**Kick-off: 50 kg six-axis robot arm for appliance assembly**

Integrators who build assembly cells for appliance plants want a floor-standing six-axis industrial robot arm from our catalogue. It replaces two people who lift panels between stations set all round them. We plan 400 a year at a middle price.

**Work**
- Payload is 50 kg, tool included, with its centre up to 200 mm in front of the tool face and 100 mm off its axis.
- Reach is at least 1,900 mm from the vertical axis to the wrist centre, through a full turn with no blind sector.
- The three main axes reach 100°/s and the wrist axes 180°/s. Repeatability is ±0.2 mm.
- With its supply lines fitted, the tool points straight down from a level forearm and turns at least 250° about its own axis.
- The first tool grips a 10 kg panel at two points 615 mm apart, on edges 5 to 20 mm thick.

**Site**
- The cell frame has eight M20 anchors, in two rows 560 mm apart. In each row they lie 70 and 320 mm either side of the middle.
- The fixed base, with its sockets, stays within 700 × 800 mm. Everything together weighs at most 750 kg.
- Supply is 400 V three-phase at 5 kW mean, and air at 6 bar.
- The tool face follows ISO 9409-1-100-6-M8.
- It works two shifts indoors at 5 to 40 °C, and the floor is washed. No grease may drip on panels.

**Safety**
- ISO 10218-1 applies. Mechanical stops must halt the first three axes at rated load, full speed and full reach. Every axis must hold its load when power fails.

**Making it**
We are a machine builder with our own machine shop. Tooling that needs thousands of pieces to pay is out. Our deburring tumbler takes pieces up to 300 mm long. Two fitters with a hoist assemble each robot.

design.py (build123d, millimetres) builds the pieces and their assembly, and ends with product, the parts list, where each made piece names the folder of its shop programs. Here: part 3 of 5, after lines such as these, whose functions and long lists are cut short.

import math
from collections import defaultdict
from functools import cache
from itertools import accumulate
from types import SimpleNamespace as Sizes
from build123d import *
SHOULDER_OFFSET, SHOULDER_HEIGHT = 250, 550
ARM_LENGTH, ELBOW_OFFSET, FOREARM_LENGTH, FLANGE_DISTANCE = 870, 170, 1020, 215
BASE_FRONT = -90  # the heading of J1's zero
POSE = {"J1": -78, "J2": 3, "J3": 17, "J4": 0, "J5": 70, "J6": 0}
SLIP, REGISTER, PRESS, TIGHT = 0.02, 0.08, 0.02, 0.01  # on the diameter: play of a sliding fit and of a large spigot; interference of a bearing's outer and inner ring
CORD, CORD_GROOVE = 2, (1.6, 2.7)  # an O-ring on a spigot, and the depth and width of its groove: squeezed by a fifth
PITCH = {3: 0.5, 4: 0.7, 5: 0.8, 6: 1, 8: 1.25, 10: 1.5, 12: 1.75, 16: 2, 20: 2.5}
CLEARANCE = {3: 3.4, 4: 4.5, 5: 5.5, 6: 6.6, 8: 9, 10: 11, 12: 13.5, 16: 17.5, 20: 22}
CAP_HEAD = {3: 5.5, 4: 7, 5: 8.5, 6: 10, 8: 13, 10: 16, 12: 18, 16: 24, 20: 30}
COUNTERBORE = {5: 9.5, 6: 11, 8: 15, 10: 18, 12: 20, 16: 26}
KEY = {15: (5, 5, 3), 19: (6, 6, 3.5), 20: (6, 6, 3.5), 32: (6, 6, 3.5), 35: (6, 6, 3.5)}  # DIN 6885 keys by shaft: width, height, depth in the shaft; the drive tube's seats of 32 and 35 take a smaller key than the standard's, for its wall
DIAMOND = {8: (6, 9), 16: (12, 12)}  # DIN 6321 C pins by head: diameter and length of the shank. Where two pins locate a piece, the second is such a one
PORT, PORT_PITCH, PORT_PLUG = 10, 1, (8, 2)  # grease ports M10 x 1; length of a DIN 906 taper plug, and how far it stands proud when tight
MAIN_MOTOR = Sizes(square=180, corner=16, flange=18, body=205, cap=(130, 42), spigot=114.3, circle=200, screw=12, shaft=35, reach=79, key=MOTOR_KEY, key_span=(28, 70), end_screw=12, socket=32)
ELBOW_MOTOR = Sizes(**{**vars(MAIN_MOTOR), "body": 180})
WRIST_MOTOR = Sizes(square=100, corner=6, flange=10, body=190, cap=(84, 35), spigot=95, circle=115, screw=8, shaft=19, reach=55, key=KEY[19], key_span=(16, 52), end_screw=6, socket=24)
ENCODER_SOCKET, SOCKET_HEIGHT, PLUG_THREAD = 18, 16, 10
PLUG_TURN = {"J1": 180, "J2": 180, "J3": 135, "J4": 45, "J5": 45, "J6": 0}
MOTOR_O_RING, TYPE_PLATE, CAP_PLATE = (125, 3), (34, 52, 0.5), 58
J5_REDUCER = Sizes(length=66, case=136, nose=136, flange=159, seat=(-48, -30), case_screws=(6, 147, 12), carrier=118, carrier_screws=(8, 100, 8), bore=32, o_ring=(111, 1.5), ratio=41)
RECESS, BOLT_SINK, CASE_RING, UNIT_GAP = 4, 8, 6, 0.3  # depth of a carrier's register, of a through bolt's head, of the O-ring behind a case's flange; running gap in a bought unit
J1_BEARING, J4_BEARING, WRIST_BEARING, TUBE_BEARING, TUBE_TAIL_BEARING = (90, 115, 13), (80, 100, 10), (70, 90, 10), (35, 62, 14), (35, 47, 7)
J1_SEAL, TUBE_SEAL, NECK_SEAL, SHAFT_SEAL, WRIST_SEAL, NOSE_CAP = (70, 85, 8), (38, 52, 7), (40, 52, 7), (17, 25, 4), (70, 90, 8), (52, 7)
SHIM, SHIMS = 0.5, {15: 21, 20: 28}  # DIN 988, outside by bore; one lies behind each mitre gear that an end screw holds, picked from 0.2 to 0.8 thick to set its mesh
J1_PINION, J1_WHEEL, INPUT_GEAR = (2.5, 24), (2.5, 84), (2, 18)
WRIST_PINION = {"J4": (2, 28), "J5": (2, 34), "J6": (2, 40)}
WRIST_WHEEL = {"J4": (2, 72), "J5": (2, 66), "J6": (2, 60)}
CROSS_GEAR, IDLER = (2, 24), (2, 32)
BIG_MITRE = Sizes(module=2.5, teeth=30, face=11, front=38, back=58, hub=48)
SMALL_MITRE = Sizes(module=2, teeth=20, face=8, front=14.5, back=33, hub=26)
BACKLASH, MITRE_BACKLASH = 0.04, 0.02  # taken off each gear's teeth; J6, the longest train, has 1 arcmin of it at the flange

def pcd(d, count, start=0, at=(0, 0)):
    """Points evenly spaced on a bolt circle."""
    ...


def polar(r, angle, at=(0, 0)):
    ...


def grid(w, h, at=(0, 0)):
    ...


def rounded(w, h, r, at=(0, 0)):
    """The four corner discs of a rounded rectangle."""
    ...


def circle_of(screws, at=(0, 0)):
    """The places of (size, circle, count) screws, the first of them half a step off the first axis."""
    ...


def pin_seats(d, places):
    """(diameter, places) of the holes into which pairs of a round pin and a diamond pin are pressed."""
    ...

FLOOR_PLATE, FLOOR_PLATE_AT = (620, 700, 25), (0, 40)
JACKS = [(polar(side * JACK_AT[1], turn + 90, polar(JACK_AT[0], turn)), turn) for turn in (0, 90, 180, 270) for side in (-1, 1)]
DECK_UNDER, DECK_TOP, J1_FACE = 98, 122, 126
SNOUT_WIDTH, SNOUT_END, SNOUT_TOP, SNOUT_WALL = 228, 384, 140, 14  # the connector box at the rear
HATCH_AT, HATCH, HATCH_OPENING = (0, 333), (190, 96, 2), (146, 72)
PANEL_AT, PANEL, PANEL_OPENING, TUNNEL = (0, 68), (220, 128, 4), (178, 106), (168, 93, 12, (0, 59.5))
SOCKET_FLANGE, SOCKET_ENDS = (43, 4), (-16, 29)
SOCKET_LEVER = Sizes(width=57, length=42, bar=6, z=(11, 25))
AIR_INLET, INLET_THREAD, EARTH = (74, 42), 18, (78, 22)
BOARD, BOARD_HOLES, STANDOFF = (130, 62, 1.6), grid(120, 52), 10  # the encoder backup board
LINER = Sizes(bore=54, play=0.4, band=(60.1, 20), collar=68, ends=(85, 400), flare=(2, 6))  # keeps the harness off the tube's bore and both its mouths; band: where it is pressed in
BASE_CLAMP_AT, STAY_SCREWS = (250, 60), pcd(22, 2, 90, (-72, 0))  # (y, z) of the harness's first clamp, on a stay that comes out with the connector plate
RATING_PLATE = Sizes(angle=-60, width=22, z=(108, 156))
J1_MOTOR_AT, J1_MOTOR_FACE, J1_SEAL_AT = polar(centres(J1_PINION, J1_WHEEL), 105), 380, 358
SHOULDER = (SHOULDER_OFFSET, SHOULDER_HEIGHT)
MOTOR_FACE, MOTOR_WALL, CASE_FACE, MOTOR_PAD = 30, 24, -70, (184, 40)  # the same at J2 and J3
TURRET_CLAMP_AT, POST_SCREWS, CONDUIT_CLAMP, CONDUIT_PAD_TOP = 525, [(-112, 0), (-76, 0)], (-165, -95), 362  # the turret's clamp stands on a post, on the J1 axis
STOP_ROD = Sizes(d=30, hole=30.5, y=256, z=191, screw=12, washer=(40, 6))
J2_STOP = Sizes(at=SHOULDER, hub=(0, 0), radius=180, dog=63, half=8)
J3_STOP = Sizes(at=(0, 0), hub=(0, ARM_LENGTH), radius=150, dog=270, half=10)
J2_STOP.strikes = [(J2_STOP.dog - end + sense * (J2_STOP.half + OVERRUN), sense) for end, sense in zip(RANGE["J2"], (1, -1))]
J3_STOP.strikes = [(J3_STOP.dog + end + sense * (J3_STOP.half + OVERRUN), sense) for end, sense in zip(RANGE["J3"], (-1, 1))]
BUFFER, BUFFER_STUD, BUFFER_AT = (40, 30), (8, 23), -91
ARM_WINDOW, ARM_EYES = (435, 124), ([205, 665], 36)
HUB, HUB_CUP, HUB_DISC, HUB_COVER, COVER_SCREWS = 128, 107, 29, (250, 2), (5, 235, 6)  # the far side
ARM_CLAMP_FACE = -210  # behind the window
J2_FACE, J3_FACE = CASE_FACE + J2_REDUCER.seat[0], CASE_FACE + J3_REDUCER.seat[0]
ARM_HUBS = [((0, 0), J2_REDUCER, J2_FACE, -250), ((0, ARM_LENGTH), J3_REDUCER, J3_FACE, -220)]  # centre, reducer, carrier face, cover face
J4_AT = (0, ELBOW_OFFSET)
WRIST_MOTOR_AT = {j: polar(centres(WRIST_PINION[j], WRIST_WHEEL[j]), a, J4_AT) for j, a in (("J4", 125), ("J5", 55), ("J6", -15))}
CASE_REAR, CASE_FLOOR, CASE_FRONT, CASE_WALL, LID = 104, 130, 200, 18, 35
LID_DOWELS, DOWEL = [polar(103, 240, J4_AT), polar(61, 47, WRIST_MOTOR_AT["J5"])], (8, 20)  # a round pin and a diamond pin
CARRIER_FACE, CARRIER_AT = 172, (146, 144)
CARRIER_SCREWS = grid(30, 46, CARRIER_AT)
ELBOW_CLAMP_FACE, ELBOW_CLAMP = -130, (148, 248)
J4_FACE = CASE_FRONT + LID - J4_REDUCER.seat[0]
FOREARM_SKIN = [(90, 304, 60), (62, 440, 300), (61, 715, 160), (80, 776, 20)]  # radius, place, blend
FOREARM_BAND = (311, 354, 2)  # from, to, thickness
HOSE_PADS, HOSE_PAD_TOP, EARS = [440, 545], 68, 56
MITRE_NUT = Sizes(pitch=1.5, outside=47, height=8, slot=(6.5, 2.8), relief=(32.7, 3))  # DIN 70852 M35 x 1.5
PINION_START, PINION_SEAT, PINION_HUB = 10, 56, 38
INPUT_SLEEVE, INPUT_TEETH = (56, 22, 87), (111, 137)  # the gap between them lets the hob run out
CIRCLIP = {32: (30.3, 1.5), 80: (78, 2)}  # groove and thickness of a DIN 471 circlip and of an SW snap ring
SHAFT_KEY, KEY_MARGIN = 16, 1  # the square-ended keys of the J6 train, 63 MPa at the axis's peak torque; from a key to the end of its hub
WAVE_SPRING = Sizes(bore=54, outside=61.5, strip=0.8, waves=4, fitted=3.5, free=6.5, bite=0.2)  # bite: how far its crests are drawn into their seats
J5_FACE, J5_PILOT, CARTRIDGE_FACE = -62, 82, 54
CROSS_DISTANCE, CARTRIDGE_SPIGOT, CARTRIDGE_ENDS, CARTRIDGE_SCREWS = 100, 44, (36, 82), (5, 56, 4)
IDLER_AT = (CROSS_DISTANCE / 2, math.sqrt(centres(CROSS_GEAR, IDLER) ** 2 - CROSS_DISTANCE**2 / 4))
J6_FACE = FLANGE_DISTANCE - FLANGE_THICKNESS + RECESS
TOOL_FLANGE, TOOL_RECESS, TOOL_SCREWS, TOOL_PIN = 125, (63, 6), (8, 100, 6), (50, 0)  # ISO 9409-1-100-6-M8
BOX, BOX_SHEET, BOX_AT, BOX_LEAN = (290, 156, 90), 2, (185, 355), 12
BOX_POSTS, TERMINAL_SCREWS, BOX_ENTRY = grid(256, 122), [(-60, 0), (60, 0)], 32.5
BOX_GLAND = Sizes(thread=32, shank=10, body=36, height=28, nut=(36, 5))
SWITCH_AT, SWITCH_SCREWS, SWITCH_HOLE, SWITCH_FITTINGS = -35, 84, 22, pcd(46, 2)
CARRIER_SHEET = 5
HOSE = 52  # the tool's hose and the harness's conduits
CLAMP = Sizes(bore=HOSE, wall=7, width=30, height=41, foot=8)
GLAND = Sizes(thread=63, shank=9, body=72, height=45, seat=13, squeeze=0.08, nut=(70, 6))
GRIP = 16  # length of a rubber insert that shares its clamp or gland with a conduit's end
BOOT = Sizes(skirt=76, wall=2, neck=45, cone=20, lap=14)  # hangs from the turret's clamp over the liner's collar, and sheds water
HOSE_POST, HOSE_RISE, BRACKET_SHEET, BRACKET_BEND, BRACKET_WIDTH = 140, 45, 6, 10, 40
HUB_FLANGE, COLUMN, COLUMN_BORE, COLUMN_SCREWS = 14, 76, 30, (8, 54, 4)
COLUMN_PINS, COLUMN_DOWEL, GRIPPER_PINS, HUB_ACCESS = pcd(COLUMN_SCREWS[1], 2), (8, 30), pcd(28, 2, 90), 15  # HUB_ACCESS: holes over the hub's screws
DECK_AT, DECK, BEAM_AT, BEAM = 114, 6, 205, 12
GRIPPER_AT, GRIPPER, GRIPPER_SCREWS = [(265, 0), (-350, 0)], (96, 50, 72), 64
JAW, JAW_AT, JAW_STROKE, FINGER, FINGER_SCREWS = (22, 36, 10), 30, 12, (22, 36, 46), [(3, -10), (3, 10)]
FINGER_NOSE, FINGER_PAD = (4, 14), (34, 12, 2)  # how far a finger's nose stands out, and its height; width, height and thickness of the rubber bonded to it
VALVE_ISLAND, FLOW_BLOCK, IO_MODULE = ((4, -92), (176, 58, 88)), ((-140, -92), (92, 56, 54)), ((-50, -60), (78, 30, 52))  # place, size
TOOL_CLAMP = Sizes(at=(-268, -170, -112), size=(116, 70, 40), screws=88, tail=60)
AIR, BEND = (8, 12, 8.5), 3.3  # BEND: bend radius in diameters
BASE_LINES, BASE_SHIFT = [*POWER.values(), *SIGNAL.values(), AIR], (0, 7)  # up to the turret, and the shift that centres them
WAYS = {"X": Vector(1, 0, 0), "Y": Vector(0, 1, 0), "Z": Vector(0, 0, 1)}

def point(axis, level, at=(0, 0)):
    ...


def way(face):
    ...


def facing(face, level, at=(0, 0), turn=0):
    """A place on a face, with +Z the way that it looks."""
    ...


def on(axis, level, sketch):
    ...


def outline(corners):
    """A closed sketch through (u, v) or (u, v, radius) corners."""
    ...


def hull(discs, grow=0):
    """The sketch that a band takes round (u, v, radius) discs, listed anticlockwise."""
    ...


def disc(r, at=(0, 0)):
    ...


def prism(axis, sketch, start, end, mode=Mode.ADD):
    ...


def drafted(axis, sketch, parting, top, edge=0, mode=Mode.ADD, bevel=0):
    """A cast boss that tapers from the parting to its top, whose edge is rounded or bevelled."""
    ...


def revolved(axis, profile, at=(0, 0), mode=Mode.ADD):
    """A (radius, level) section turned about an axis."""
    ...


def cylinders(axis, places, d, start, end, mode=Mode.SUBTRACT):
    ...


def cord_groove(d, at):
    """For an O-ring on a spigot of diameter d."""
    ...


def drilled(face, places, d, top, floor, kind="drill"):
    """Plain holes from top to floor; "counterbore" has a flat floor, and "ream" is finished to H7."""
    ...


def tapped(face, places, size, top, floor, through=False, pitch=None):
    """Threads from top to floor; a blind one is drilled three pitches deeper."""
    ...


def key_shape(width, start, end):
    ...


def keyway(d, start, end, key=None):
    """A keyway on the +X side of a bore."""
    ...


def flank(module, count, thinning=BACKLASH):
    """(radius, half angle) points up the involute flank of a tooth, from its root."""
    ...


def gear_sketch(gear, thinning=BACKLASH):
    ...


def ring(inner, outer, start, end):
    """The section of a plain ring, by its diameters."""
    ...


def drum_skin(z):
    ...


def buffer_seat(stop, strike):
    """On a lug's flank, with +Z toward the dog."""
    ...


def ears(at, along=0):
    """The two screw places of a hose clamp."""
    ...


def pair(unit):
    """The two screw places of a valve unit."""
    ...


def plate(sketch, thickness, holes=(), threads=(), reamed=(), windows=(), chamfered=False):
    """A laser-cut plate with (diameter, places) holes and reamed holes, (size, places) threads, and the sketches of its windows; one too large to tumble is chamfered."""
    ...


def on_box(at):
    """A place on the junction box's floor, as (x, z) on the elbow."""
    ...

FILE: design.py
def make_box_carrier():
    corners = [on_box(q) for q in grid(BOX[0] - 8, BOX[1] - 8)]
    sketch = outline([(14, 180, 8), (72, 100, 8), (176, 106, 8), (182, 200, 30), (*corners[1], 8), (*corners[0], 8), (*corners[3], 8), (*corners[2], 8)])
    return plate(sketch, CARRIER_SHEET, [(CLEARANCE[8], CARRIER_SCREWS)], [(5, [on_box(q) for q in BOX_POSTS + TERMINAL_SCREWS])], chamfered=True)


def make_box_lid():
    return plate(hull(rounded(*BOX[:2], 4)), BOX_SHEET, [(CLEARANCE[5], BOX_POSTS)])


def bent(corners, thickness, radius):
    """The section of a strip whose middle runs through corners, bent at an inner radius."""
    spots, sides = [Vector(*c) for c in corners], ([], [])
    for k, here in enumerate(spots):
        legs = [(b - a).normalized() for a, b in zip(spots[max(k - 1, 0) : k + 1], spots[max(k - 1, 0) + 1 : k + 2])]
        a, b = legs[0], legs[-1]
        left = Vector(-a.Y - b.Y, a.X + b.X) * thickness / 2 / (1 + a.dot(b))
        turn = math.copysign(len(legs) - 1, a.cross(b).Z)
        for side, s in zip(sides, (-1, 1)):
            side.append((*tuple(here + left * s)[:2], abs(turn) * (radius + thickness * (1 - s * turn) / 2)))
    return outline(sides[0] + sides[1][::-1])


def make_junction_box():
    (w, d, h), t = BOX, BOX_SHEET
    corner = 2 * t + 1  # the relief between two walls
    with BuildPart() as p:
        prism("Y", bent([(t / 2 - w / 2, h), (t / 2 - w / 2, t / 2), (w / 2 - t / 2, t / 2), (w / 2 - t / 2, h)], t, t), corner - d / 2, d / 2 - corner)
        prism("X", bent([(t / 2 - d / 2, h), (t / 2 - d / 2, t / 2), (d / 2 - t / 2, t / 2), (d / 2 - t / 2, h)], t, t), corner - w / 2, w / 2 - corner)
        cylinders("Z", BOX_POSTS + TERMINAL_SCREWS, CLEARANCE[5], 0, t)
        cylinders("X", [(0, h / 2)], BOX_ENTRY, -w, w)
        drilled("-Y", pcd(SWITCH_SCREWS, 2, 0, (SWITCH_AT, h / 2)), CLEARANCE[4], -d / 2, t - d / 2)
        drilled("-Y", [(SWITCH_AT, h / 2)], SWITCH_HOLE, -d / 2, t - d / 2)
    return p.part


def angle_line(screws, clamp):
    """The middle of an angle bracket whose clamp is centred on the Z axis, at the height given."""
    back = -CLAMP.height - BRACKET_SHEET / 2
    return [(min(screws)[0] - 12, BRACKET_SHEET / 2), (back, BRACKET_SHEET / 2), (back, clamp + EARS / 2 + 10)]


STAY_REACH, HARNESS_POST = SNOUT_END - BASE_CLAMP_AT[0], TURRET_CLAMP_AT - J1_MOTOR_FACE


def make_harness_stay():
    with BuildPart() as p:
        prism("Y", bent(angle_line(STAY_SCREWS, STAY_REACH), BRACKET_SHEET, BRACKET_BEND), -BRACKET_WIDTH / 2, BRACKET_WIDTH / 2)
        tapped("-Z", STAY_SCREWS, 6, 0, BRACKET_SHEET, through=True)
        tapped("+X", ears((0, STAY_REACH), 90), 6, -CLAMP.height, -CLAMP.height - BRACKET_SHEET, through=True)
    return p.part


def make_harness_post():
    with BuildPart() as p:
        prism("Y", bent(angle_line(POST_SCREWS, HARNESS_POST), BRACKET_SHEET, BRACKET_BEND), -BRACKET_WIDTH / 2, BRACKET_WIDTH / 2)
        drilled("+Z", POST_SCREWS, CLEARANCE[6], BRACKET_SHEET, 0)
        tapped("+X", ears((0, HARNESS_POST), 90), 6, -CLAMP.height, -CLAMP.height - BRACKET_SHEET, through=True)
    return p.part


POST_LINE = [(-40, BRACKET_SHEET / 2), (47, BRACKET_SHEET / 2), (47, HOSE_POST - BRACKET_SHEET / 2), (145, HOSE_POST - BRACKET_SHEET / 2)]
POST_CLAMP = 105


def make_hose_post():
    with BuildPart() as p:
        prism("Y", bent(POST_LINE, BRACKET_SHEET, BRACKET_BEND), -BRACKET_WIDTH / 2, BRACKET_WIDTH / 2)
        drilled("+Z", ears((0, 0)), CLEARANCE[6], BRACKET_SHEET, 0)
        tapped("+Z", ears((POST_CLAMP, 0)), 6, HOSE_POST, HOSE_POST - BRACKET_SHEET, through=True)
    return p.part


FOOT_BEND, FOOT_CLAMP = (44, BRACKET_SHEET / 2), 48
FOOT_LINE = [(-40, BRACKET_SHEET / 2), FOOT_BEND, polar(FOOT_CLAMP + 40, HOSE_RISE, FOOT_BEND)]
FOOT_SEAT = Pos(FOOT_BEND[0], 0, FOOT_BEND[1]) * Rot(0, -HOSE_RISE, 0) * Pos(FOOT_CLAMP, 0, BRACKET_SHEET / 2)


def make_hose_foot():
    with BuildPart() as p:
        prism("Y", bent(FOOT_LINE, BRACKET_SHEET, BRACKET_BEND), -BRACKET_WIDTH / 2, BRACKET_WIDTH / 2)
        drilled("+Z", ears((0, 0)), CLEARANCE[6], BRACKET_SHEET, 0)
        with Locations(FOOT_SEAT), Locations(*ears((0, 0))):
            Hole(3, BRACKET_SHEET + 1)  # tapped M6
    return p.part


TOOL_CLAMP_RISE, TOOL_BRACKET_SCREWS = DECK_AT - TOOL_CLAMP.at[2], [(26, 0), (52, 0)]
TOOL_BRACKET_LINE = [(62, BRACKET_SHEET / 2), (BRACKET_SHEET / 2, BRACKET_SHEET / 2), (BRACKET_SHEET / 2, TOOL_CLAMP_RISE + TOOL_CLAMP.size[2] / 2)]
TOOL_BRACKET_HEAD = (TOOL_CLAMP.size[0], TOOL_CLAMP.size[2], 6)


def make_hose_bracket():
    with BuildPart() as p:
        prism("Y", bent(TOOL_BRACKET_LINE, BRACKET_SHEET, BRACKET_BEND), -BRACKET_WIDTH / 2, BRACKET_WIDTH / 2)
        drilled("+Z", TOOL_BRACKET_SCREWS, CLEARANCE[6], BRACKET_SHEET, 0)
        prism("X", hull(rounded(*TOOL_BRACKET_HEAD, (0, TOOL_CLAMP_RISE))), 0, BRACKET_SHEET)
        tapped("-X", pcd(TOOL_CLAMP.screws, 2, 0, (0, TOOL_CLAMP_RISE)), 8, 0, BRACKET_SHEET, through=True)
    return p.part


TOOL_BRACKET_AT = (TOOL_CLAMP.at[0], TOOL_CLAMP.at[1] + TOOL_CLAMP.size[1] / 2)
DECK_BRACKET_SCREWS = [(TOOL_BRACKET_AT[0], TOOL_BRACKET_AT[1] + along) for along, _ in TOOL_BRACKET_SCREWS]


COLUMN_HOLES = [(COLUMN_BORE, [(0, 0)]), (HUB_ACCESS, circle_of(TOOL_SCREWS))]


def make_valve_deck():
    sketch = outline([(98, -126, 10), (98, 10, 10), (40, 66, 20), (-50, 66, 20), (-292, -56, 10), (-292, -126, 10)])
    return plate(sketch, DECK, [(CLEARANCE[8], circle_of(COLUMN_SCREWS)), *COLUMN_HOLES, (CLEARANCE[6], pair(VALVE_ISLAND) + pair(FLOW_BLOCK))], [(6, DECK_BRACKET_SCREWS)], [(COLUMN_DOWEL[0], COLUMN_PINS)], chamfered=True)


GRIPPER_FIXINGS = [q for at in GRIPPER_AT for q in pcd(GRIPPER_SCREWS, 2, 0, at)]
GRIPPER_DOWELS = [(x + u, y + v) for x, y in GRIPPER_AT for u, v in GRIPPER_PINS]


def make_gripper_beam():
    front, rear = GRIPPER_AT[0][0] + 52, GRIPPER_AT[1][0] - 52
    sketch = outline([(front, -32, 10), (front, 32, 10), (100, 42, 100), (30, 68, 40), (-30, 68, 40), (-100, 42, 100), (rear, 32, 10), (rear, -32, 10), (-140, -44, 30), (-100, -80, 12), (20, -80, 12), (70, -44, 30)])
    return plate(sketch, BEAM, [(CLEARANCE[8], circle_of(COLUMN_SCREWS) + GRIPPER_FIXINGS + pair(IO_MODULE)), *COLUMN_HOLES], reamed=pin_seats(DOWEL[0], COLUMN_PINS + GRIPPER_DOWELS), chamfered=True)


# ================================================================ Bought parts
@cache
def cap_screw(size, length):
    head = CAP_HEAD[size] / 2
    with BuildPart() as p:
        revolved("Z", [(0, -length), (0.4 * size, -length), (size / 2, 0.1 * size - length), (size / 2, 0), (head, 0), (head, 0.9 * size), (head - 0.1 * size, size), (0, size)])
        prism("Z", outline(pcd(0.92 * size, 6)), 0.45 * size, size, Mode.SUBTRACT)
    return p.part


def hex_bolt(size, length, across, head):
    with BuildPart() as p:
        revolved("Z", [(0, -length), (0.4 * size, -length), (size / 2, 0.1 * size - length), (size / 2, 0), (0, 0)])
        prism("Z", outline(pcd(across / math.cos(math.radians(30)), 6)), 0, head)
    return p.part


def make_grease_plug():
    """Its thread tapers 1 in 16 and locks in the parallel port, whose face is z = 0."""
    length, proud = PORT_PLUG
    with BuildPart() as p:
        revolved("Z", [(0, proud - length), (PORT / 2 - (length - proud) / 32, proud - length), (PORT / 2 + proud / 32, proud), (0, proud)])
        prism("Z", outline(pcd(5.8, 6)), proud - 4, proud, Mode.SUBTRACT)
    return p.part


def make_stop_buffer():
    (d, height), (stud, length) = BUFFER, BUFFER_STUD
    with BuildPart() as p:
        revolved("Z", [(0, -length), (stud / 2, -length), (stud / 2, 0), (d / 2, 0), (d / 2, height, 4), (0, height)])
    return p.part


def make_forearm_band():
    (root, start, _), (waist, end, _), (rear, front, thick) = *FOREARM_SKIN[:2], FOREARM_BAND
    skin = lambda x: root + (waist - root) * (x - start) / (end - start)
    with BuildPart() as p:
        revolved("X", [(skin(rear), rear), (skin(rear) + thick, rear), (skin(front) + thick, front), (skin(front), front)])
    return p.part


def sleeve(inner, outer, length):
    with BuildPart() as p:
        revolved("Z", ring(inner, outer, 0, length))
    return p.part


def dowel(d, length):
    r, lead = d / 2, d / 10
    with BuildPart() as p:
        revolved("Z", [(0, 0), (r - lead, 0), (r, lead), (r, length - lead), (r - lead, length), (0, length)])
    return p.part


def diamond_pin(d, head):
    """Its shoulder is z = 0. The head keeps only two lands, on the Y axis, so that it takes up an error of pitch along X."""
    (shank, length), r, lead = DIAMOND[d], d / 2, d / 10
    seat = (shank + PRESS) / 2
    with BuildPart() as p:
        revolved("Z", [(0, -length), (seat - lead, -length), (seat, lead - length), (seat, 0), (r, 0), (r, head - 2 * lead), (r - lead, head), (0, head)])
        for side in (-1, 1):
            prism("Z", outline([(side * x * d, y * d) for x, y in ((0.12, 0.5), (0.4, 0), (0.12, -0.5), (1, -0.5), (1, 0.5))]), 0, head, Mode.SUBTRACT)
    return p.part


def shim(bore):
    return sleeve(bore, SHIMS[bore], SHIM)


def ball_track(bearing, gap):
    """Where the balls lie in the inner ring's groove."""
    bore, outside, width = bearing
    return ring(bore + 0.2 * (outside - bore) - 2 * gap, bore + 0.4 * (outside - bore), 0.3 * width - gap, 0.7 * width + gap)


def inner_ring(bearing, track=False):
    bore, outside, width = bearing
    with BuildPart() as p:
        revolved("Z", ring(bore, bore + 0.32 * (outside - bore), 0, width))
        if track:
            revolved("Z", ball_track(bearing, 0.05), mode=Mode.SUBTRACT)
    return p.part


def outer_ring(bearing, track=False):
    """With its balls and shields; the track is drawn where only the balls hold this ring."""
    bore, outside, width = bearing
    gap, land = bore / 2 + 0.16 * (outside - bore) + 0.05, outside / 2 - 0.16 * (outside - bore)
    with BuildPart() as p:
        revolved("Z", [(gap, 0.3), (land, 0.3), (land, 0), (outside / 2, 0), (outside / 2, width), (land, width), (land, width - 0.3), (gap, width - 0.3)])
        if track:
            revolved("Z", ball_track(bearing, 0))
    return p.part


def lip_seal(seal):
    lip, outside, width = seal[0] / 2, seal[1] / 2, seal[2]
    t = min(width / 7, 1)  # a narrow seal has thinner walls
    with BuildPart() as p:
        revolved("Z", [(lip + t, 0), (outside, 0), (outside, width), (outside - 2 * t, width), (outside - 2 * t, 2 * t), (lip + 2.5 * t, 2 * t), (lip + 2.5 * t, width - t), (lip + t, width - t), (lip, width - 2.5 * t), (lip + t, width - 4 * t)])
    return p.part


def make_nose_cap():
    r, width = NOSE_CAP[0] / 2, NOSE_CAP[1]
    with BuildPart() as p:
        revolved("Z", [(0, 0), (0, -2), (r - 2, -2), (r - 2, -width), (r, -width), (r, 0)])
    return p.part


def o_ring(size):
    with BuildPart() as p:
        Torus((size[0] + size[1]) / 2, size[1] / 2)
    return p.part


def o_ring_groove(size, floor):
    """In a bought part's face, which squeezes the cord by a fifth."""
    revolved("Z", ring(size[0] - 0.3 * size[1], size[0] + 2.3 * size[1], floor - 0.8 * size[1], floor), mode=Mode.SUBTRACT)


def circlip(d):
    groove, thick = CIRCLIP[d]
    with BuildPart() as p:
        revolved("Z", ring(groove, groove + 8, 0, thick))
        prism("Z", outline(grid(groove, 5, (-groove / 2, 0))), 0, thick, Mode.SUBTRACT)
    return p.part


def make_mitre_nut():
    n = MITRE_NUT
    with BuildPart() as p:
        revolved("Z", ring(TUBE_BEARING[0], n.outside, 0, n.height))
        with PolarLocations(n.outside / 2, 4):
            Box(2 * n.slot[1], n.slot[0], 2 * n.height, mode=Mode.SUBTRACT)
    return p.part


def make_wave_spring():
    w, steps = WAVE_SPRING, 6 * WAVE_SPRING.waves
    swing = (w.fitted - w.strip) / 2 + w.bite
    level = lambda angle: w.fitted / 2 - swing * math.cos(math.radians(w.waves * angle))
    section = lambda angle: Rot(0, 0, angle) * (Plane.XZ * outline(ring(w.bore, w.outside, level(angle) - w.strip / 2, level(angle) + w.strip / 2)))
    with BuildPart() as p:
        loft([section(360 * k / steps) for k in range(2, steps + 2)])
    return p.part


def key(d, start, end, size=None, square=False):
    width, height, depth = size or KEY[d]
    prism("X", outline(grid(width, end - start, (0, (start + end) / 2))) if square else key_shape(width, start, end), d / 2 - depth, d / 2 - depth + height)


def parallel_key(d, start, end, square=False):
    with BuildPart() as p:
        key(d, 0, end - start, square=square)
    return p.part


def mitre_gear(g, bore, shim=SHIM):
    """A ground stock mitre gear: the apex is the origin, and the hub lies toward +Z."""
    cone, lean = g.module * g.teeth / math.sqrt(2), math.sqrt(0.5)
    place = lambda r, part=1: (part * r * lean, part * (2 * cone - r) * lean)  # a radius on the back cone as (radius, z)
    rise = flank(g.module, g.teeth * math.sqrt(2), MITRE_BACKLASH)
    root, top, toe = rise[0][0], rise[-1][0], 1 - g.face / cone

    def section(part):
        spot = lambda r, half, angle: Vector(*polar(part * place(r)[0], angle + half / lean), part * place(r)[1])
        return [[spot(r, s * half, 0) for r, half in [(root - 1, rise[0][1])] + rise] for s in (-1, 1)]

    def wire(part):
        up, down = section(part)
        back = Plane((part * cone * lean, 0, part * cone * lean), z_dir=(1, 0, 1))
        up, down = ([q * (back.origin.dot(back.z_dir) / q.dot(back.z_dir)) for q in side] for side in (up, down))
        flanks = [e for side in (up, down) for e in (*(Edge.make_line(a, b) for a, b in zip(side[:-3], side[1:-2])), Edge.make_three_point_arc(*side[-3:]))]
        return Face(Wire([*flanks, Edge.make_line(up[-1], down[-1]), Edge.make_line(up[0], down[0])]))

    with BuildPart() as tooth:
        loft([wire(toe + 0.01), wire(0.99)], ruled=True)
    with BuildPart() as p:
        (inner, front), (outer, heel) = place(root, toe), place(root)
        revolved("Z", [(bore / 2, g.front), (inner - 3, g.front), (inner - 1.5, front + 0.2), (inner, front), (outer, heel), (outer - 4, heel + 4), (g.hub / 2, heel + 5), (g.hub / 2, g.back - shim), (bore / 2, g.back - shim)])
        with PolarLocations(0, g.teeth):
            add(tooth.part)
        keyway(bore, 0, g.back)
    return p.part


def motor_sockets(m):
    """Where the power and the encoder sockets stand, on the motor's +X side: (x, z, diameter)."""
    return [(m.square / 2 - 3, m.socket - m.body, m.socket), (m.cap[0] / 2, -m.body - m.cap[1] / 2, ENCODER_SOCKET)]


def rotor_section(m, gap):
    """Shaft, magnet rotor, brake disc and encoder disc, behind the flange"""
    shaft, core = m.shaft / 2 + 3 + gap, 0.29 * m.square + gap
    steps = [(shaft, 0), (shaft, gap - m.flange - 14), (core, gap - m.flange - 14), (core, -0.76 * m.body - gap), (shaft, -0.76 * m.body - gap), (shaft, gap - 0.86 * m.body), (1.2 * core, gap - 0.86 * m.body), (1.2 * core, -0.9 * m.body - gap)]
    return steps + [(6 + gap, -0.9 * m.body - gap), (6 + gap, gap - m.body - 14), (24 + gap, gap - m.body - 14), (24 + gap, -m.body - 17 - gap), (0, -m.body - 17 - gap), (0, 0)]


def motor_case(m):
    def octagon(square, corner):
        a, b = square / 2, square / 2 - corner
        return outline([(*q, 3) for q in ((a, -b), (a, b), (b, a), (-b, a), (-a, b), (-a, -b), (-b, -a), (b, -a))])

    scoop, end = m.square - (m.circle - CAP_HEAD[m.screw] - 5) / math.sqrt(2), -m.body - m.cap[1]
    with BuildPart() as p:
        prism("Z", octagon(m.square, m.corner), -m.flange, 0)
        prism("Z", octagon(m.square - 12, scoop - 10), -0.72 * m.body, -m.flange)
        prism("Z", octagon(m.square - 6, scoop - 6), -m.body, -0.72 * m.body)
        revolved("Z", [(0, end + 2), (0.27 * m.cap[0], end + 2), (0.27 * m.cap[0], end), (m.cap[0] / 2 - 1, end, 6), (m.cap[0] / 2, -m.body), (0, -m.body)])
        cylinders("Z", [(0, 0)], m.spigot - REGISTER, 0, 3, Mode.ADD)
        for x, z, d in motor_sockets(m):
            prism("X", hull(rounded(d + 10, d + 10, 4, (0, z))), x - 12, x + SOCKET_HEIGHT - PLUG_THREAD)
            cylinders("X", [(0, z)], d, x, x + SOCKET_HEIGHT, Mode.ADD)
        cylinders("Z", pcd(m.circle, 4, 45), CLEARANCE[m.screw], -m.flange, 0)
        revolved("Z", rotor_section(m, UNIT_GAP), mode=Mode.SUBTRACT)
        cylinders("Z", [(0, 0)], m.shaft + 6 + 2 * UNIT_GAP, 0, 3)
        if m.square == MAIN_MOTOR.square:
            o_ring_groove(MOTOR_O_RING, 0)
    return p.part


def motor_rotor(m):
    with BuildPart() as p:
        revolved("Z", rotor_section(m, 0))
        cylinders("Z", [(0, 0)], m.shaft + 6, 0, PINION_START, Mode.ADD)
        cylinders("Z", [(0, 0)], m.shaft - SLIP, 0, m.reach, Mode.ADD)
        key(m.shaft, *m.key_span, m.key)
        cylinders("Z", [(0, 0)], m.end_screw, m.reach - 3 * m.end_screw, m.reach)
    return p.part


def plug_outlet(d):
    return d / 2 + 12, d / 2 + 8


def plug(d):
    """A keyed angle plug with its coupling nut; its socket's end is z = 0, and the cable leaves along +X."""
    r, (out, high) = d / 2, plug_outlet(d)
    with BuildPart() as p:
        revolved("Z", [(0, 0), (r, 0), (r, 1 - PLUG_THREAD), (r + 3, 1 - PLUG_THREAD), (r + 3, 6), (r, 7), (r - 2, 10), (0, 10)])
        revolve(on("Z", 10, disc(r - 3)), Axis((r - 2, 0, 10), (0, 1, 0)), 90)
        cylinders("X", [(0, high)], d - 4, r - 2, out, Mode.ADD)
    return p.part


def carrier_skin(r, gap):
    """The carrier's outside: two end plates and a waist, in which the ring of pins lies."""
    rim, a, b = r.carrier / 2 + gap, -0.38 * r.length, -0.68 * r.length
    return [(rim, -r.length), (rim, b + gap), (rim - 2.5, b + gap), (rim - 2.5, a - gap), (rim, a - gap), (rim, 0)]


def sun_collar(r, face=0, sense=1, gap=0):
    """The sun gear's bearing, which runs in a groove of the carrier; face and sense place the unit in the sun's own frame."""
    middle = face - sense * 0.42 * r.length
    return ring(r.bore - 4, r.bore + 6 + 2 * gap, middle - 3 - gap, middle + 3 + gap)


def reducer_case(r):
    body, nose, front = r.case / 2 - REGISTER / 2, r.nose / 2 - REGISTER / 2, -RECESS - 6
    with BuildPart() as p:
        inside = carrier_skin(r, UNIT_GAP)[:-1] + [(r.carrier / 2 + UNIT_GAP, front)]
        revolved("Z", inside + [(nose - 1, front), (nose, front - 1), (nose, r.seat[1]), (r.flange / 2, r.seat[1]), (r.flange / 2, r.seat[0]), (body, r.seat[0]), (body, 1 - r.length), (body - 1, -r.length)])
        cylinders("Z", circle_of(r.case_screws), CLEARANCE[r.case_screws[0]], *r.seat)
        cord_groove(r.case, r.seat[0] - CASE_RING)
    return p.part


def reducer_carrier(r, through=False):
    """Its bolt circle is tapped, or it takes through bolts from behind."""
    size, places = r.carrier_screws[0], circle_of(r.carrier_screws)
    with BuildPart() as p:
        revolved("Z", [(r.bore / 2, -r.length), *((a - REGISTER / 2, z) for a, z in carrier_skin(r, 0)), (r.bore / 2, 0)])
        if r is J5_REDUCER:
            revolved("Z", ring(r.bore, J5_PILOT - SLIP, 0, RECESS))
        if through:
            cylinders("Z", places, CLEARANCE[size], -r.length, 0)
            cylinders("Z", places, COUNTERBORE[size] - 1, -r.length, BOLT_SINK - r.length)
        else:
            cylinders("Z", places, size, -2.2 * size, 0)
        o_ring_groove(r.o_ring, 0)
        revolved("Z", sun_collar(r, gap=UNIT_GAP), mode=Mode.SUBTRACT)
    return p.part


def sun_socket(r):
    start = CASE_FACE + r.seat[0] - MOTOR_FACE + INPUT_TEETH[0] - 4
    with BuildPart() as p:
        revolved("Z", ring(26, r.bore - 2 * UNIT_GAP, start, start + 48))
        revolved("Z", sun_collar(r))
        prism("Z", gear_sketch((INPUT_GEAR[0] * 1.01, INPUT_GEAR[1]), -0.1), start, start + 32, Mode.SUBTRACT)
        cylinders("Z", [(0, 0)], INPUT_GEAR[0] * (INPUT_GEAR[1] - 1.5), start, start + 32)
    return p.part


def sun_sleeve(r, bore, end, pilot, screws):
    """The hollow sun gear of a hollow reducer, to which the centre gear is bolted."""
    with BuildPart() as p:
        revolved("Z", [(pilot / 2, end), (r.bore / 2 - UNIT_GAP, end), (r.bore / 2 - UNIT_GAP, -4), (bore / 2, -4), (bore / 2, end + 5), (pilot / 2, end + 5)])
        revolved("Z", sun_collar(r))
        cylinders("Z", circle_of(screws), screws[0], end, end + 3 * screws[0])
    return p.part


def sun_shaft(r, mitre, d, key_at, screw, face, sense):
    """The input shaft of a wrist reducer, from its mitre gear's apex."""
    outer = max(face, face - sense * r.length) - 4
    with BuildPart() as p:
        revolved("Z", [(0, mitre.front + 0.5), (d / 2 - SLIP / 2, mitre.front + 0.5), (d / 2 - SLIP / 2, mitre.back), (r.bore / 2 - UNIT_GAP, mitre.back), (r.bore / 2 - UNIT_GAP, outer), (0, outer)])
        revolved("Z", sun_collar(r, face, sense))
        prism("X", outline(grid(KEY[d][0], SHAFT_KEY, (0, key_at + SHAFT_KEY / 2))), d / 2 - KEY[d][2], d / 2, Mode.SUBTRACT)
        cylinders("Z", [(0, 0)], screw, mitre.front, mitre.front + 3 * screw)
    return p.part


def make_clamp():
    """A hinged conduit clamp, whose hose runs along X; drawn shut, in one piece and without the rib that locks in the hose's groove"""
    c = CLAMP
    with BuildPart() as p:
        prism("Z", hull(rounded(EARS + 18, 30, 8)), 0, c.foot)
        prism("X", hull([(0, c.height, c.bore / 2 + c.wall), (-12, 8, 3), (12, 8, 3)]), -c.width / 2, c.width / 2)
        prism("X", hull(rounded(c.bore + 34, 14, 3, (0, c.height))), -c.width / 2 + 4, c.width / 2 - 4)
        cylinders("X", [(0, c.height)], c.bore, -c.width, c.width)
        cylinders("Z", ears((0, 0)), CLEARANCE[6], 0, c.foot)
    return p.part


def make_tool_clamp():
    """Two halves that their screws draw shut on the hose, an insert and the hose's tail; drawn in one piece, with the hose along Y"""
    length, depth, height = TOOL_CLAMP.size
    with BuildPart() as p:
        prism("Z", hull(rounded(length, height, 6)), 0, depth)
        fillet(p.faces().sort_by(Axis.Z)[-1].edges(), 2)
        prism("Z", outline(grid(length + 2, height + 2)) - hull(rounded(length, height, 6), -1), depth / 2 - 0.5, depth / 2 + 0.5, Mode.SUBTRACT)
        cylinders("Y", [(0, depth / 2)], HOSE, -height, height)
        cylinders("Z", pcd(TOOL_CLAMP.screws, 2), CLEARANCE[8], 0, depth)
    return p.part


def cable_insert(lines, length, shift=(0, 0)):
    """A slit rubber insert with a hole for each line, drawn as its clamp squeezes it"""
    with BuildPart() as p:
        cylinders("Z", [(0, 0)], HOSE, -length / 2, length / 2, Mode.ADD)
        for d, u, v in lines:
            cylinders("Z", [(u + shift[0], v + shift[1])], d, -length, length)
    return p.part


def make_harness_boot():
    """Its neck shares the clamp with the insert."""
    b, top, rim = BOOT, TURRET_CLAMP_AT + CLAMP.width / 2 - GRIP, LINER.ends[1] - BOOT.lap
    skin = [(b.skirt / 2, rim), (b.skirt / 2, top - b.neck - b.cone), (HOSE / 2, top - b.neck), (HOSE / 2, top)]
    with BuildPart() as p:
        revolved("Z", skin + [(r - b.wall, z) for r, z in skin[::-1]])
    return p.part


def make_conduit_gland():
    """Squeezes an insert on its seat, and lets the conduit turn in its mouth"""
    g, bore, tight = GLAND, HOSE / 2, (HOSE - GLAND.squeeze) / 2
    with BuildPart() as p:
        prism("Z", outline(pcd(g.body / math.cos(math.radians(30)), 6)), 0, 8)
        revolved("Z", [(0, -g.shank), (g.thread / 2, -g.shank), (g.thread / 2, 0), (g.body / 2 - 1, 0), (g.body / 2 - 1, g.height - 8), (bore + 4, g.height), (0, g.height)])
        revolved("Z", [(0, -g.shank), (bore + 2.5, -g.shank), (bore - 1, g.seat), (tight, g.seat), (tight, g.seat + GRIP), (bore, g.seat + GRIP), (bore, g.height), (0, g.height)], mode=Mode.SUBTRACT)
    return p.part


def box_gland(lines):
    """Its cap squeezes a rubber insert with a hole for each line; drawn in one piece"""
    g = BOX_GLAND
    hexagon = outline(pcd(g.body / math.cos(math.radians(30)), 6))
    with BuildPart() as p:
        revolved("Z", [(g.thread / 2 - 4, 0), (g.thread / 2 - 4, -g.shank), (g.thread / 2, -g.shank), (g.thread / 2, g.height, 5), (0, g.height), (0, 0)])
        prism("Z", hexagon, 0, 5)
        prism("Z", hexagon, 9, g.height - 7)
        for d, *at in lines:
            cylinders("Z", [at], d, 0, g.height)
    return p.part


def panel_socket(s):
    """A bulkhead housing with its contact insert, and a locking lever round each end; the levers are drawn in one piece with it"""
    (width, thick), (back, top), insert = SOCKET_FLANGE, SOCKET_ENDS, hull(rounded(s.window[0] - 1, s.window[1] - 1, 3))
    lever, length = SOCKET_LEVER, s.screws[0] + 10
    with BuildPart() as p:
        for side in (-1, 1):
            prism("Z", hull(rounded(lever.length, lever.width, 6, (side * ((length - lever.length) / 2 + lever.bar), 0))), *lever.z)
        prism("Z", outline(grid(length, width - 1)), *lever.z, Mode.SUBTRACT)
        prism("Z", hull(rounded(length, width, 4)), 0, thick)
        prism("Z", hull(rounded(s.window[0] + 8, width, 6)), 0, top)
        prism("Z", insert, back, 0)
        prism("Z", insert, top / 2, top, Mode.SUBTRACT)
        cylinders("Z", grid(*s.screws), CLEARANCE[4], 0, thick)
    return p.part


def make_air_inlet():
    with BuildPart() as p:
        prism("Z", outline(pcd(19.6, 6, 30)), 0, 7)
        revolved("Z", ring(8, 12, -INLET_THREAD, 20))
    return p.part


def nut(size, across, height):
    with BuildPart() as p:
        prism("Z", outline(pcd(across / math.cos(math.radians(30)), 6, 30)), 0, height)
        cylinders("Z", [(0, 0)], size, 0, height)
    return p.part


def hex_spacer(size, across, length, stud=0):
    with BuildPart() as p:
        prism("Z", outline(pcd(across / math.cos(math.radians(30)), 6)), 0, length)
        cylinders("Z", [(0, 0)], size, length - 12 if stud else 0, length)
        if stud:
            cylinders("Z", [(0, 0)], size, -stud, 0, Mode.ADD)
    return p.part


def make_terminal_block():
    with BuildPart() as p:
        prism("Z", hull(rounded(140, 35, 3)), 0, 3)
        with GridLocations(12, 0, 8, 1):
            Box(11, 60, 46, align=(Align.CENTER, Align.CENTER, Align.MIN))
        cylinders("Z", TERMINAL_SCREWS, CLEARANCE[5], 0, 3)
    return p.part


def make_pressure_switch():
    with BuildPart() as p:
        prism("Z", hull(rounded(SWITCH_SCREWS + 12, 44, 4)), 0, 3)
        drafted("Z", hull(rounded(70, 44, 6)), 3, 44, 4)
        cylinders("Z", SWITCH_FITTINGS, 12, 44, 58, Mode.ADD)
        cylinders("Z", SWITCH_FITTINGS, 6, 48, 58)
        cylinders("Z", pcd(SWITCH_SCREWS, 2), CLEARANCE[4], 0, 3)
    return p.part


def valve_unit(unit, slices, size):
    """A row of valves or ports on a manifold."""
    w, d, h = unit[1]
    with BuildPart() as p:
        prism("Z", hull(rounded(w, d, 4)), 0, 0.45 * h)
        with GridLocations((w - 8) / slices, 0, slices, 1):
            Box((w - 8) / slices - 1.5, d - 6, h, align=(Align.CENTER, Align.CENTER, Align.MIN))
        cylinders("Z", pcd(w - 24, 2), size, 0, 2 * size + 2)
    return p.part


def make_gripper_body():
    w, d, h = GRIPPER
    with BuildPart() as p:
        prism("Z", hull(rounded(w, d, 6)), 0, h)
        prism("X", outline([(-15, h - 22), (15, h - 22), (15, h - 8), (10, h - 8), (10, h), (-10, h), (-10, h - 8), (-15, h - 8)]), -w, w, Mode.SUBTRACT)
        cylinders("Z", pcd(GRIPPER_SCREWS, 2), 8, 0, 18)
        cylinders("Z", GRIPPER_PINS, DOWEL[0], 0, 12)
    return p.part


def make_gripper_jaw():
    """Drawn open, on the +X side."""
    h, (w, d, t) = GRIPPER[2], JAW
    with BuildPart() as p:
        prism("X", outline([(-14.95, h - 21.95), (14.95, h - 21.95), (14.95, h - 8.05), (9.95, h - 8.05), (9.95, h + 1), (-9.95, h + 1), (-9.95, h - 8.05), (-14.95, h - 8.05)]), JAW_AT - w / 2, JAW_AT + w / 2 + 4)
        prism("Z", outline(grid(w, d, (JAW_AT, 0))), h + 0.5, h + t)
        cylinders("Z", [(JAW_AT + x, y) for x, y in FINGER_SCREWS], 5, h + 1, h + t)
    return p.part


def make_finger_pad():
    """Drawn in its finger's frame, on the nose."""
    (w, h, t), nose = FINGER_PAD, -FINGER[0] / 2 - FINGER_NOSE[0]
    with BuildPart() as p:
        prism("X", hull(rounded(w, h, 2, (0, FINGER[2] - FINGER_NOSE[1] / 2))), nose - t, nose)
    return p.part


def make_type_plate():
    with BuildPart() as p:
        prism("Z", hull(rounded(*TYPE_PLATE[:2], 2)), 0, TYPE_PLATE[2])
    return p.part


def make_rating_plate():
    """Lies on the base's drum, on its +X side."""
    low, high = RATING_PLATE.z
    with BuildPart() as p:
        revolve(Plane.XZ * outline([(drum_skin(low), low), (drum_skin(low) + 0.8, low), (drum_skin(high) + 0.8, high), (drum_skin(high), high)]), Axis.Z, RATING_PLATE.width)
    return p.part


def each(frame, face, level, places):
    return [frame * facing(face, level, q) for q in places]


def up(z):
    return Pos(0, 0, z)


def meshing(frame, gear, centre, mate):
    """The frame of a spur gear at centre whose teeth lie in those of the gear in frame."""
    x, y, _ = (frame.inverse() * centre).position
    angle = math.degrees(math.atan2(y, x))
    return frame * Pos(x, y) * Rot(0, 0, angle + 180 + (180 + angle * gear[1]) / mate[1])


def mitring(frame, mate, mitre):
    """The frame of the mitre gear along the Z of mate whose teeth lie in those of the gear in frame."""
    a, b = Plane(frame), Plane(mate)
    angle = math.degrees(math.atan2(b.z_dir.dot(a.y_dir), b.z_dir.dot(a.x_dir)))
    return Location(Plane(a.origin, x_dir=a.z_dir, z_dir=b.z_dir)) * Rot(0, 0, 180 / mitre.teeth + angle)


def beside(frame, other):
    """frame, slid along its Z to the level of other."""
    return frame * up((frame.inverse() * other).position.Z)


FLIP = Rot(180, 0, 0)
BASE = up(FLOOR_PLATE[2])
TURRET = BASE * Rot(0, 0, BASE_FRONT + POSE["J1"])
ARM = TURRET * Pos(SHOULDER_OFFSET, 0, SHOULDER_HEIGHT) * Rot(0, POSE["J2"], 0)
ELBOW = ARM * up(ARM_LENGTH) * Rot(0, POSE["J3"], 0)
FOREARM = ELBOW * up(ELBOW_OFFSET) * Rot(POSE["J4"], 0, 0)

WRIST = FOREARM * Pos(FOREARM_LENGTH, 0, 0)
HEAD = WRIST * Rot(0, POSE["J5"], 0)
FLANGE = HEAD * facing("+X", FLANGE_DISTANCE, turn=90 + POSE["J6"])

MOTORS = {"J1": (MAIN_MOTOR, TURRET * facing("-Z", J1_MOTOR_FACE, J1_MOTOR_AT, 180)), "J2": (MAIN_MOTOR, TURRET * facing("-Y", MOTOR_FACE, SHOULDER, -90)), "J3": (ELBOW_MOTOR, ELBOW * facing("-Y", MOTOR_FACE, turn=-90))}
MOTORS |= {j: (WRIST_MOTOR, ELBOW * facing("+X", CASE_REAR, WRIST_MOTOR_AT[j], turn)) for j, turn in (("J4", 90), ("J5", 90), ("J6", 0))}
J1_UNIT, J2_UNIT, J3_UNIT = BASE * facing("-Z", J1_FACE), TURRET * facing("-Y", J2_FACE, SHOULDER), ELBOW * facing("-Y", J3_FACE)
J4_UNIT, J5_UNIT, J6_UNIT = FOREARM * facing("+X", J4_FACE), WRIST * facing("+Y", J5_FACE), HEAD * facing("+X", J6_FACE)
J1_CASE, J4_CASE, J5_CASE = TURRET * facing("-Z", J1_FACE), ELBOW * facing("+X", J4_FACE, J4_AT), HEAD * facing("+Y", J5_FACE)
J2_CARRIER, J3_CARRIER, J6_CARRIER = ARM * facing("-Y", J2_FACE), ARM * facing("-Y", J3_FACE, (0, ARM_LENGTH)), FLANGE * up(J6_FACE - FLANGE_DISTANCE)

J4_GEAR, TUBE = FOREARM * facing("+X", 0), WRIST * facing("-X", 0)
J5_INPUT = mitring(TUBE, WRIST * facing("-Y", 0), BIG_MITRE)
SHAFT = TUBE
CROSS_1 = mitring(SHAFT, WRIST * facing("+Y", 0), SMALL_MITRE)
IDLER_SPOT = HEAD * facing("+Y", 0, IDLER_AT)
IDLER_FRAME = meshing(CROSS_1, CROSS_GEAR, IDLER_SPOT, IDLER)
CARTRIDGES = [WRIST * facing("+Y", 0), HEAD * facing("+Y", 0, (CROSS_DISTANCE, 0))]
CROSS_2 = meshing(IDLER_FRAME, IDLER, CARTRIDGES[1], CROSS_GEAR)
J6_INPUT = mitring(CROSS_2, FLANGE, SMALL_MITRE)
CROSS = [CROSS_1, CROSS_2]
ROTORS = {"J2": MOTORS["J2"][1], "J3": MOTORS["J3"][1], "J1": beside(meshing(TURRET, J1_WHEEL, MOTORS["J1"][1], J1_PINION) * FLIP, MOTORS["J1"][1])}
ROTORS |= {j: beside(meshing(wheel, WRIST_WHEEL[j], MOTORS[j][1], WRIST_PINION[j]) * turn, MOTORS[j][1]) for j, wheel, turn in (("J4", J4_GEAR, Location()), ("J5", TUBE, FLIP), ("J6", SHAFT, FLIP))}

TYPE_PLATE_FRAME = MOTORS["J1"][1] * facing("+Y", MAIN_MOTOR.square / 2 - 6, (0, -100))
CAP_PLATES = [frame * facing("-Z", 2 - m.body - m.cap[1]) for m, frame in (MOTORS["J2"], MOTORS["J3"])]
PANEL_FRAME, HATCH_FRAME = BASE * facing("+Y", SNOUT_END, PANEL_AT, 180), BASE * facing("+Z", SNOUT_TOP, HATCH_AT)
BOARD_FRAME = HATCH_FRAME * FLIP * up(STANDOFF)
BOX_FRAME = ELBOW * facing("+Y", CARRIER_FACE + CARRIER_SHEET, BOX_AT, -BOX_LEAN)
SWITCH_FRAME = BOX_FRAME * facing("-Y", -BOX[1] / 2, (SWITCH_AT, BOX[2] / 2))
BOX_ENTRIES = [BOX_FRAME * facing(face, side * BOX[0] / 2, (0, BOX[2] / 2)) for face, side in (("+X", 1), ("-X", -1))]
COVER_FRAMES = [ARM * facing("-Y", cover, at) for at, _, _, cover in ARM_HUBS]
FOOT_FRAME, POST_FRAME = (FOREARM * facing("+Z", HOSE_PAD_TOP, (x, 0)) for x in HOSE_PADS)
BRACKET_FRAME = FLANGE * facing("-Z", DECK_AT, TOOL_BRACKET_AT, -90)
TOOL_CLAMP_FRAME = BRACKET_FRAME * facing("-X", 0, (0, TOOL_CLAMP_RISE))
STAY_FRAME, HARNESS_POST_FRAME = PANEL_FRAME * facing("-Z", 0, (0, BASE_CLAMP_AT[1] - PANEL_AT[1]), 180), TURRET * up(J1_MOTOR_FACE)
BASE_CLAMP_FRAME, TURRET_CLAMP_FRAME = (frame * facing("+X", -CLAMP.height, (0, z), 90) for frame, z in ((STAY_FRAME, STAY_REACH), (HARNESS_POST_FRAME, HARNESS_POST)))
CONDUIT_CLAMP_FRAME = TURRET * facing("+Z", CONDUIT_PAD_TOP, CONDUIT_CLAMP, 90)
ARM_CLAMP_FRAME, ELBOW_CLAMP_FRAME = ARM * facing("+Y", ARM_CLAMP_FACE, (0, ARM_WINDOW[0]), 90), ELBOW * facing("-Y", ELBOW_CLAMP_FACE, ELBOW_CLAMP)
HOSE_CLAMPS = [FOOT_FRAME * FOOT_SEAT, POST_FRAME * Pos(POST_CLAMP, 0, HOSE_POST)]
GRIPPERS = each(FLANGE, "+Z", BEAM_AT + BEAM, GRIPPER_AT)
JAWS = [g * Rot(0, 0, turn) for g in GRIPPERS for turn in (0, 180)]
FINGERS = [j * Pos(JAW_AT, 0, GRIPPER[2] + JAW[2]) for j in JAWS]
BUFFER_FRAMES = [frame * buffer_seat(stop, strike) for frame, stop in ((TURRET, J2_STOP), (ELBOW, J3_STOP)) for strike in stop.strikes]
JACK_FRAMES = [BASE * Pos(*at) * Rot(0, 0, turn) for at, turn in JACKS]
STOP_FRAME = BASE * Pos(0, STOP_ROD.y, STOP_ROD.z)
STOP_ENDS = [STOP_FRAME * facing(face, 0) for face in ("-X", "+X")]
GLAND_FRAMES = [frame * up(HUB_COVER[1]) for frame in COVER_FRAMES]
REDUCER_COVER_FRAME = J5_CASE * facing("-Z", J5_REDUCER.seat[0])


def second_pin(frame, face, level, places):
    """The frame of a diamond pin at the second of two places, with its X toward the first."""
    first, second = (point(face[1], level, q) for q in places)
    return frame * Location(Plane(second, x_dir=first - second, z_dir=way(face)))


def plug_frame(joint, k):
    m, frame = MOTORS[joint]
    x, z, _ = motor_sockets(m)[k]
    return frame * facing("+X", x + SOCKET_HEIGHT, (0, z), PLUG_TURN[joint])


def motor_screws(joint):
    m, frame = MOTORS[joint]
    return each(frame, "-Z", -m.flange, pcd(m.circle, 4, 45))


def clamp_screws(clamps):
    return [q for c in clamps for q in each(c, "+Z", CLAMP.foot, ears((0, 0)))]


# ================================================================ Cable ways: lists of (body, plane), each plane's Z along the cable
def corners(body, frame, *spots):
    """(body, point, bend radius) for each (x, y, z) or (x, y, z, radius) in frame."""
    return [(body, (frame * Pos(*q[:3])).position, q[3] if len(q) > 3 else 0) for q in spots]


def laid(route, radius, across=Vector(1, 2, 3)):
    """The way through corners: its ends, and both ends of each bend; across is carried round the bends."""
    legs = [(b[1] - a[1]).normalized() for a, b in zip(route, route[1:])]
    across = across - legs[0] * across.dot(legs[0])
    stations = [(route[0][0], Plane(route[0][1], x_dir=across, z_dir=legs[0]))]
    for (body, here, own), a, b in zip(route[1:], legs, legs[1:]):
        reach = (own or radius) * math.tan(math.radians(a.get_angle(b)) / 2)
        stations.append((body, Plane(here - a * reach, x_dir=across, z_dir=a)))
        across = across.rotate(Axis((0, 0, 0), a.cross(b)), a.get_angle(b))
        stations.append((body, Plane(here + b * reach, x_dir=across, z_dir=b)))
    return stations + [(route[-1][0], Plane(route[-1][1], x_dir=across, z_dir=legs[-1]))]


def twisted(way, across):
    """way, with its bundle twisted evenly so that it ends with across."""
    runs = [0, *accumulate((b.origin - a.origin).length for (_, a), (_, b) in zip(way, way[1:]))]
    end = way[-1][1]
    twist = math.degrees(math.atan2(across.dot(end.y_dir), across.dot(end.x_dir)))
    return [(body, Plane(Location(plane) * Rot(0, 0, twist * run / runs[-1]))) for (body, plane), run in zip(way, runs)]


def straight(route, across):
    """A station at each of the places of a straight run."""
    return [(body, Plane(here, x_dir=across, z_dir=route[-1][1] - route[0][1])) for body, here, _ in route]


def lane(way, offset):
    return [(body, Plane(plane.from_local_coords(offset), x_dir=plane.x_dir, z_dir=plane.z_dir)) for body, plane in way]


def branch(way, run, route, d):
    """way, led on straight by run and then through further corners."""
    body, end = way[-1]
    return way + laid([(body, end.origin, 0), (body, end.origin + end.z_dir * run, 0), *route], BEND * d)[1:]


def into_plug(body, joint, k, run):
    out, high = plug_outlet(motor_sockets(MOTORS[joint][0])[k][2])
    return corners(body, plug_frame(joint, k), (out + run, 0, high), (out, 0, high))


def cable(d, finish, way):
    return {"d": d, "finish": finish, "through": [[body, list(plane.origin), list(plane.z_dir)] for body, plane in way]}


def toward(frame, face):
    return (frame * Pos(way(face))).position - frame.position


def gripped(clamp, body, length, sense, across):
    """The stations at both ends of an insert, which starts at the clamp's entry; sense is the cables' way along the clamp's X."""
    entry = -sense * CLAMP.width / 2
    return straight(corners(body, clamp, *((x, 0, CLAMP.height) for x in (entry, entry + sense * length))), across)


def between(ends):
    return Location(ends[0][1]) * up((ends[1][1].origin - ends[0][1].origin).length / 2)


# The harness is gripped on both sides of J1, J2 and J3
# Its lines are robot cable and tube made for 540 degrees of twist a metre, untwisted at the middle of each range
# J1 twists the 420 mm that stand straight and greased on its axis, from the liner's lower mouth to the turret's clamp: 430 degrees a metre
# J2 and J3 each twist 0.7 m, which lies in a conduit: 165 degrees a metre
LOW, HIGH, BEHIND = 36, TURRET_CLAMP_AT + 76, CONDUIT_PAD_TOP + CLAMP.height
BASE_BEND, BUNDLE_BEND, FLAT_BEND, HUB_RUNS = 66, 60, 44, (-221, -191)
BASE_GRIP = gripped(BASE_CLAMP_FRAME, "base", CLAMP.width, 1, WAYS["Z"])
TURRET_GRIP = gripped(TURRET_CLAMP_FRAME * Pos(CLAMP.width - GRIP, 0, 0), "turret", GRIP, 1, toward(TURRET, "-X"))
CONDUIT_GRIP = gripped(CONDUIT_CLAMP_FRAME, "turret", GRIP, -1, toward(TURRET, "-X"))
ARM_GRIP = gripped(ARM_CLAMP_FRAME, "arm", CLAMP.width, -1, toward(ARM, "+X"))
ELBOW_GRIP = gripped(ELBOW_CLAMP_FRAME * Pos(GRIP - CLAMP.width, 0, 0), "elbow", GRIP, -1, toward(ELBOW, "+Z"))
GLAND_GRIPS = [straight(corners("arm", frame, *((0, 0, z) for z in (GLAND.seat, GLAND.seat + GRIP)[::sense])), toward(ARM, "+X")) for frame, sense in zip(GLAND_FRAMES, (-1, 1))]
HOSE_GRIP = gripped(HOSE_CLAMPS[0], "forearm", GRIP, 1, toward(FOREARM, "+Y"))
TOOL_GRIP, HOSE_TAIL = (straight(corners("flange", FLANGE * Pos(*TOOL_CLAMP.at), (0, 0, start), (0, 0, end)), toward(FLANGE, "+X")) for start, end in ((-GRIP / 2, GRIP / 2), (GRIP / 2, TOOL_CLAMP.tail)))


def from_to(start, spots, end, radius=0):
    """The way from one station through corners to another, whose twist it takes up."""
    route = [(start[0], start[1].origin, 0), *spots, (end[0], end[1].origin, 0)]
    return twisted(laid(route, radius, start[1].x_dir), end[1].x_dir)


UNDER_DECK = laid([("base", BASE_GRIP[1][1].origin, 0), *corners("base", BASE, (0, 200, BASE_CLAMP_AT[1], 200), (0, 100, LOW, 200), (0, 0, LOW), (0, 0, 105))], BASE_BEND, WAYS["Z"])
IN_TUBE = twisted(straight(corners("base", BASE, *((0, 0, z) for z in (105, 210, 315))) + corners("turret", TURRET, (0, 0, 420)) + [("turret", TURRET_GRIP[0][1].origin, 0)], WAYS["Y"]), TURRET_GRIP[0][1].x_dir)
TO_TURRET = BASE_GRIP[:1] + UNDER_DECK + IN_TUBE[1:] + TURRET_GRIP[1:]
ARCH = from_to(lane(TURRET_GRIP, BASE_SHIFT)[1], corners("turret", TURRET, (0, -BASE_SHIFT[1], HIGH), (-114, -14, HIGH), (CONDUIT_CLAMP[0], -14, BEHIND)), CONDUIT_GRIP[0], BUNDLE_BEND)
SHOULDER_LOOP = from_to(CONDUIT_GRIP[1], corners("turret", TURRET, (CONDUIT_CLAMP[0], -300, BEHIND, 110), (SHOULDER_OFFSET, -431, SHOULDER_HEIGHT, 105)), GLAND_GRIPS[0][0])
ARM_RUN = ARM_CLAMP_FACE + CLAMP.height
UP_THE_ARM = from_to(GLAND_GRIPS[0][1], corners("arm", ARM, (0, HUB_RUNS[0], 0), (0, HUB_RUNS[0], 105, 150), (0, ARM_RUN, 385, 150)), ARM_GRIP[0], FLAT_BEND - 0.5)
OUT_OF_THE_ARM = from_to(ARM_GRIP[1], corners("arm", ARM, (0, ARM_RUN, 485, 150), (0, HUB_RUNS[1], 700, 150), (0, HUB_RUNS[1], ARM_LENGTH)), GLAND_GRIPS[1][0], FLAT_BEND - 0.5)
ELBOW_LOOP = from_to(GLAND_GRIPS[1][1], corners("elbow", ELBOW, (0, -372, 0), (270, -372, ELBOW_CLAMP[1]), (270, ELBOW_CLAMP_FACE - CLAMP.height, ELBOW_CLAMP[1])), ELBOW_GRIP[0], 100)
TO_ELBOW = ARCH[2:] + SHOULDER_LOOP + UP_THE_ARM + OUT_OF_THE_ARM + ELBOW_LOOP + ELBOW_GRIP[1:]


if __name__ == "__main__":
    bodies, pieces, placed = defaultdict(list, base=[]), {}, {}
    MAIN, SMALL = ("J1", "J2", "J3"), ("J4", "J5", "J6")

    def put(name, shape, body, places, **entry):
        """Copies of one piece, noted for the product's lists. body: one name for all, or one for each equal share of places."""
        places, body = places if isinstance(places, list) else [places], body if isinstance(body, list) else [body]
        pieces[name] = entry
        for k, place in enumerate(places):
            bodies[body[k * len(body) // len(places)]].append(f"{name}-{k + 1}")
            placed[f"{name}-{k + 1}"] = place
        return [place * shape for place in places]

    def made(name, shape, body, places, material, finish):
        return put(name, shape, body, places, folder=name.lower().replace(" ", "_"), material=material, finish=finish)

    def screws(name, size, length, body, places):
        return put(name, cap_screw(size, length), body, places, bought=f"ISO4762 M{size}x{length}", finish="blackened steel")

    def female(size, places, start, end):
        return [{"male": False, "d": size, "pitch": PITCH[size], "from": [*q, start], "to": [*q, end]} for q in places]

    def motor(name, m, grams):
        sockets = [{"male": True, "d": d, "pitch": 1.5, "from": [x + SOCKET_HEIGHT, 0, z], "to": [x + SOCKET_HEIGHT - PLUG_THREAD, 0, z]} for x, z, d in motor_sockets(m)]
        return (dict(bought=name, material="steel", finish="#1b1d20 paint", grams=0.8 * grams, threads=sockets),
                dict(bought=name, material="steel", finish="steel", grams=0.2 * grams, threads=female(m.end_screw, [(0, 0)], m.reach, m.reach - 3 * m.end_screw)))

    def reducer(name, r, grams, sun_threads=(), through=False):
        size, unit = r.carrier_screws[0], dict(bought=name, material="steel", finish="blackened steel")
        return (dict(unit, grams=0.42 * grams), dict(unit, grams=0.55 * grams, threads=[] if through else female(size, circle_of(r.carrier_screws), 0, -2.2 * size)), dict(unit, threads=list(sun_threads)))

    def plug_entry(name, d):
        return dict(bought=name, material="aluminium", finish="aluminium", threads=[{"male": False, "d": d, "pitch": 1.5, "from": [0, 0, 1 - PLUG_THREAD], "to": [0, 0, 0]}])

    def steel(name, **more):
        return dict(bought=name, material="steel", finish="steel", **more)

    def rubber(name, material="rubber NBR"):
        return dict(bought=name, material=material, finish="black rubber")

    def clip(name):
        return dict(bought=name, material="spring steel", finish="blackened steel", flexible=True)

    def o_ring_entry(size):
        return dict(bought=f"ORING {size[0]}x{size[1]}", material="rubber NBR")

    def spigot_ring(name, d, body, place):
        return put(name, o_ring((d - 2 * CORD, CORD)), body, place, **o_ring_entry((d - 2 * CORD, CORD)))
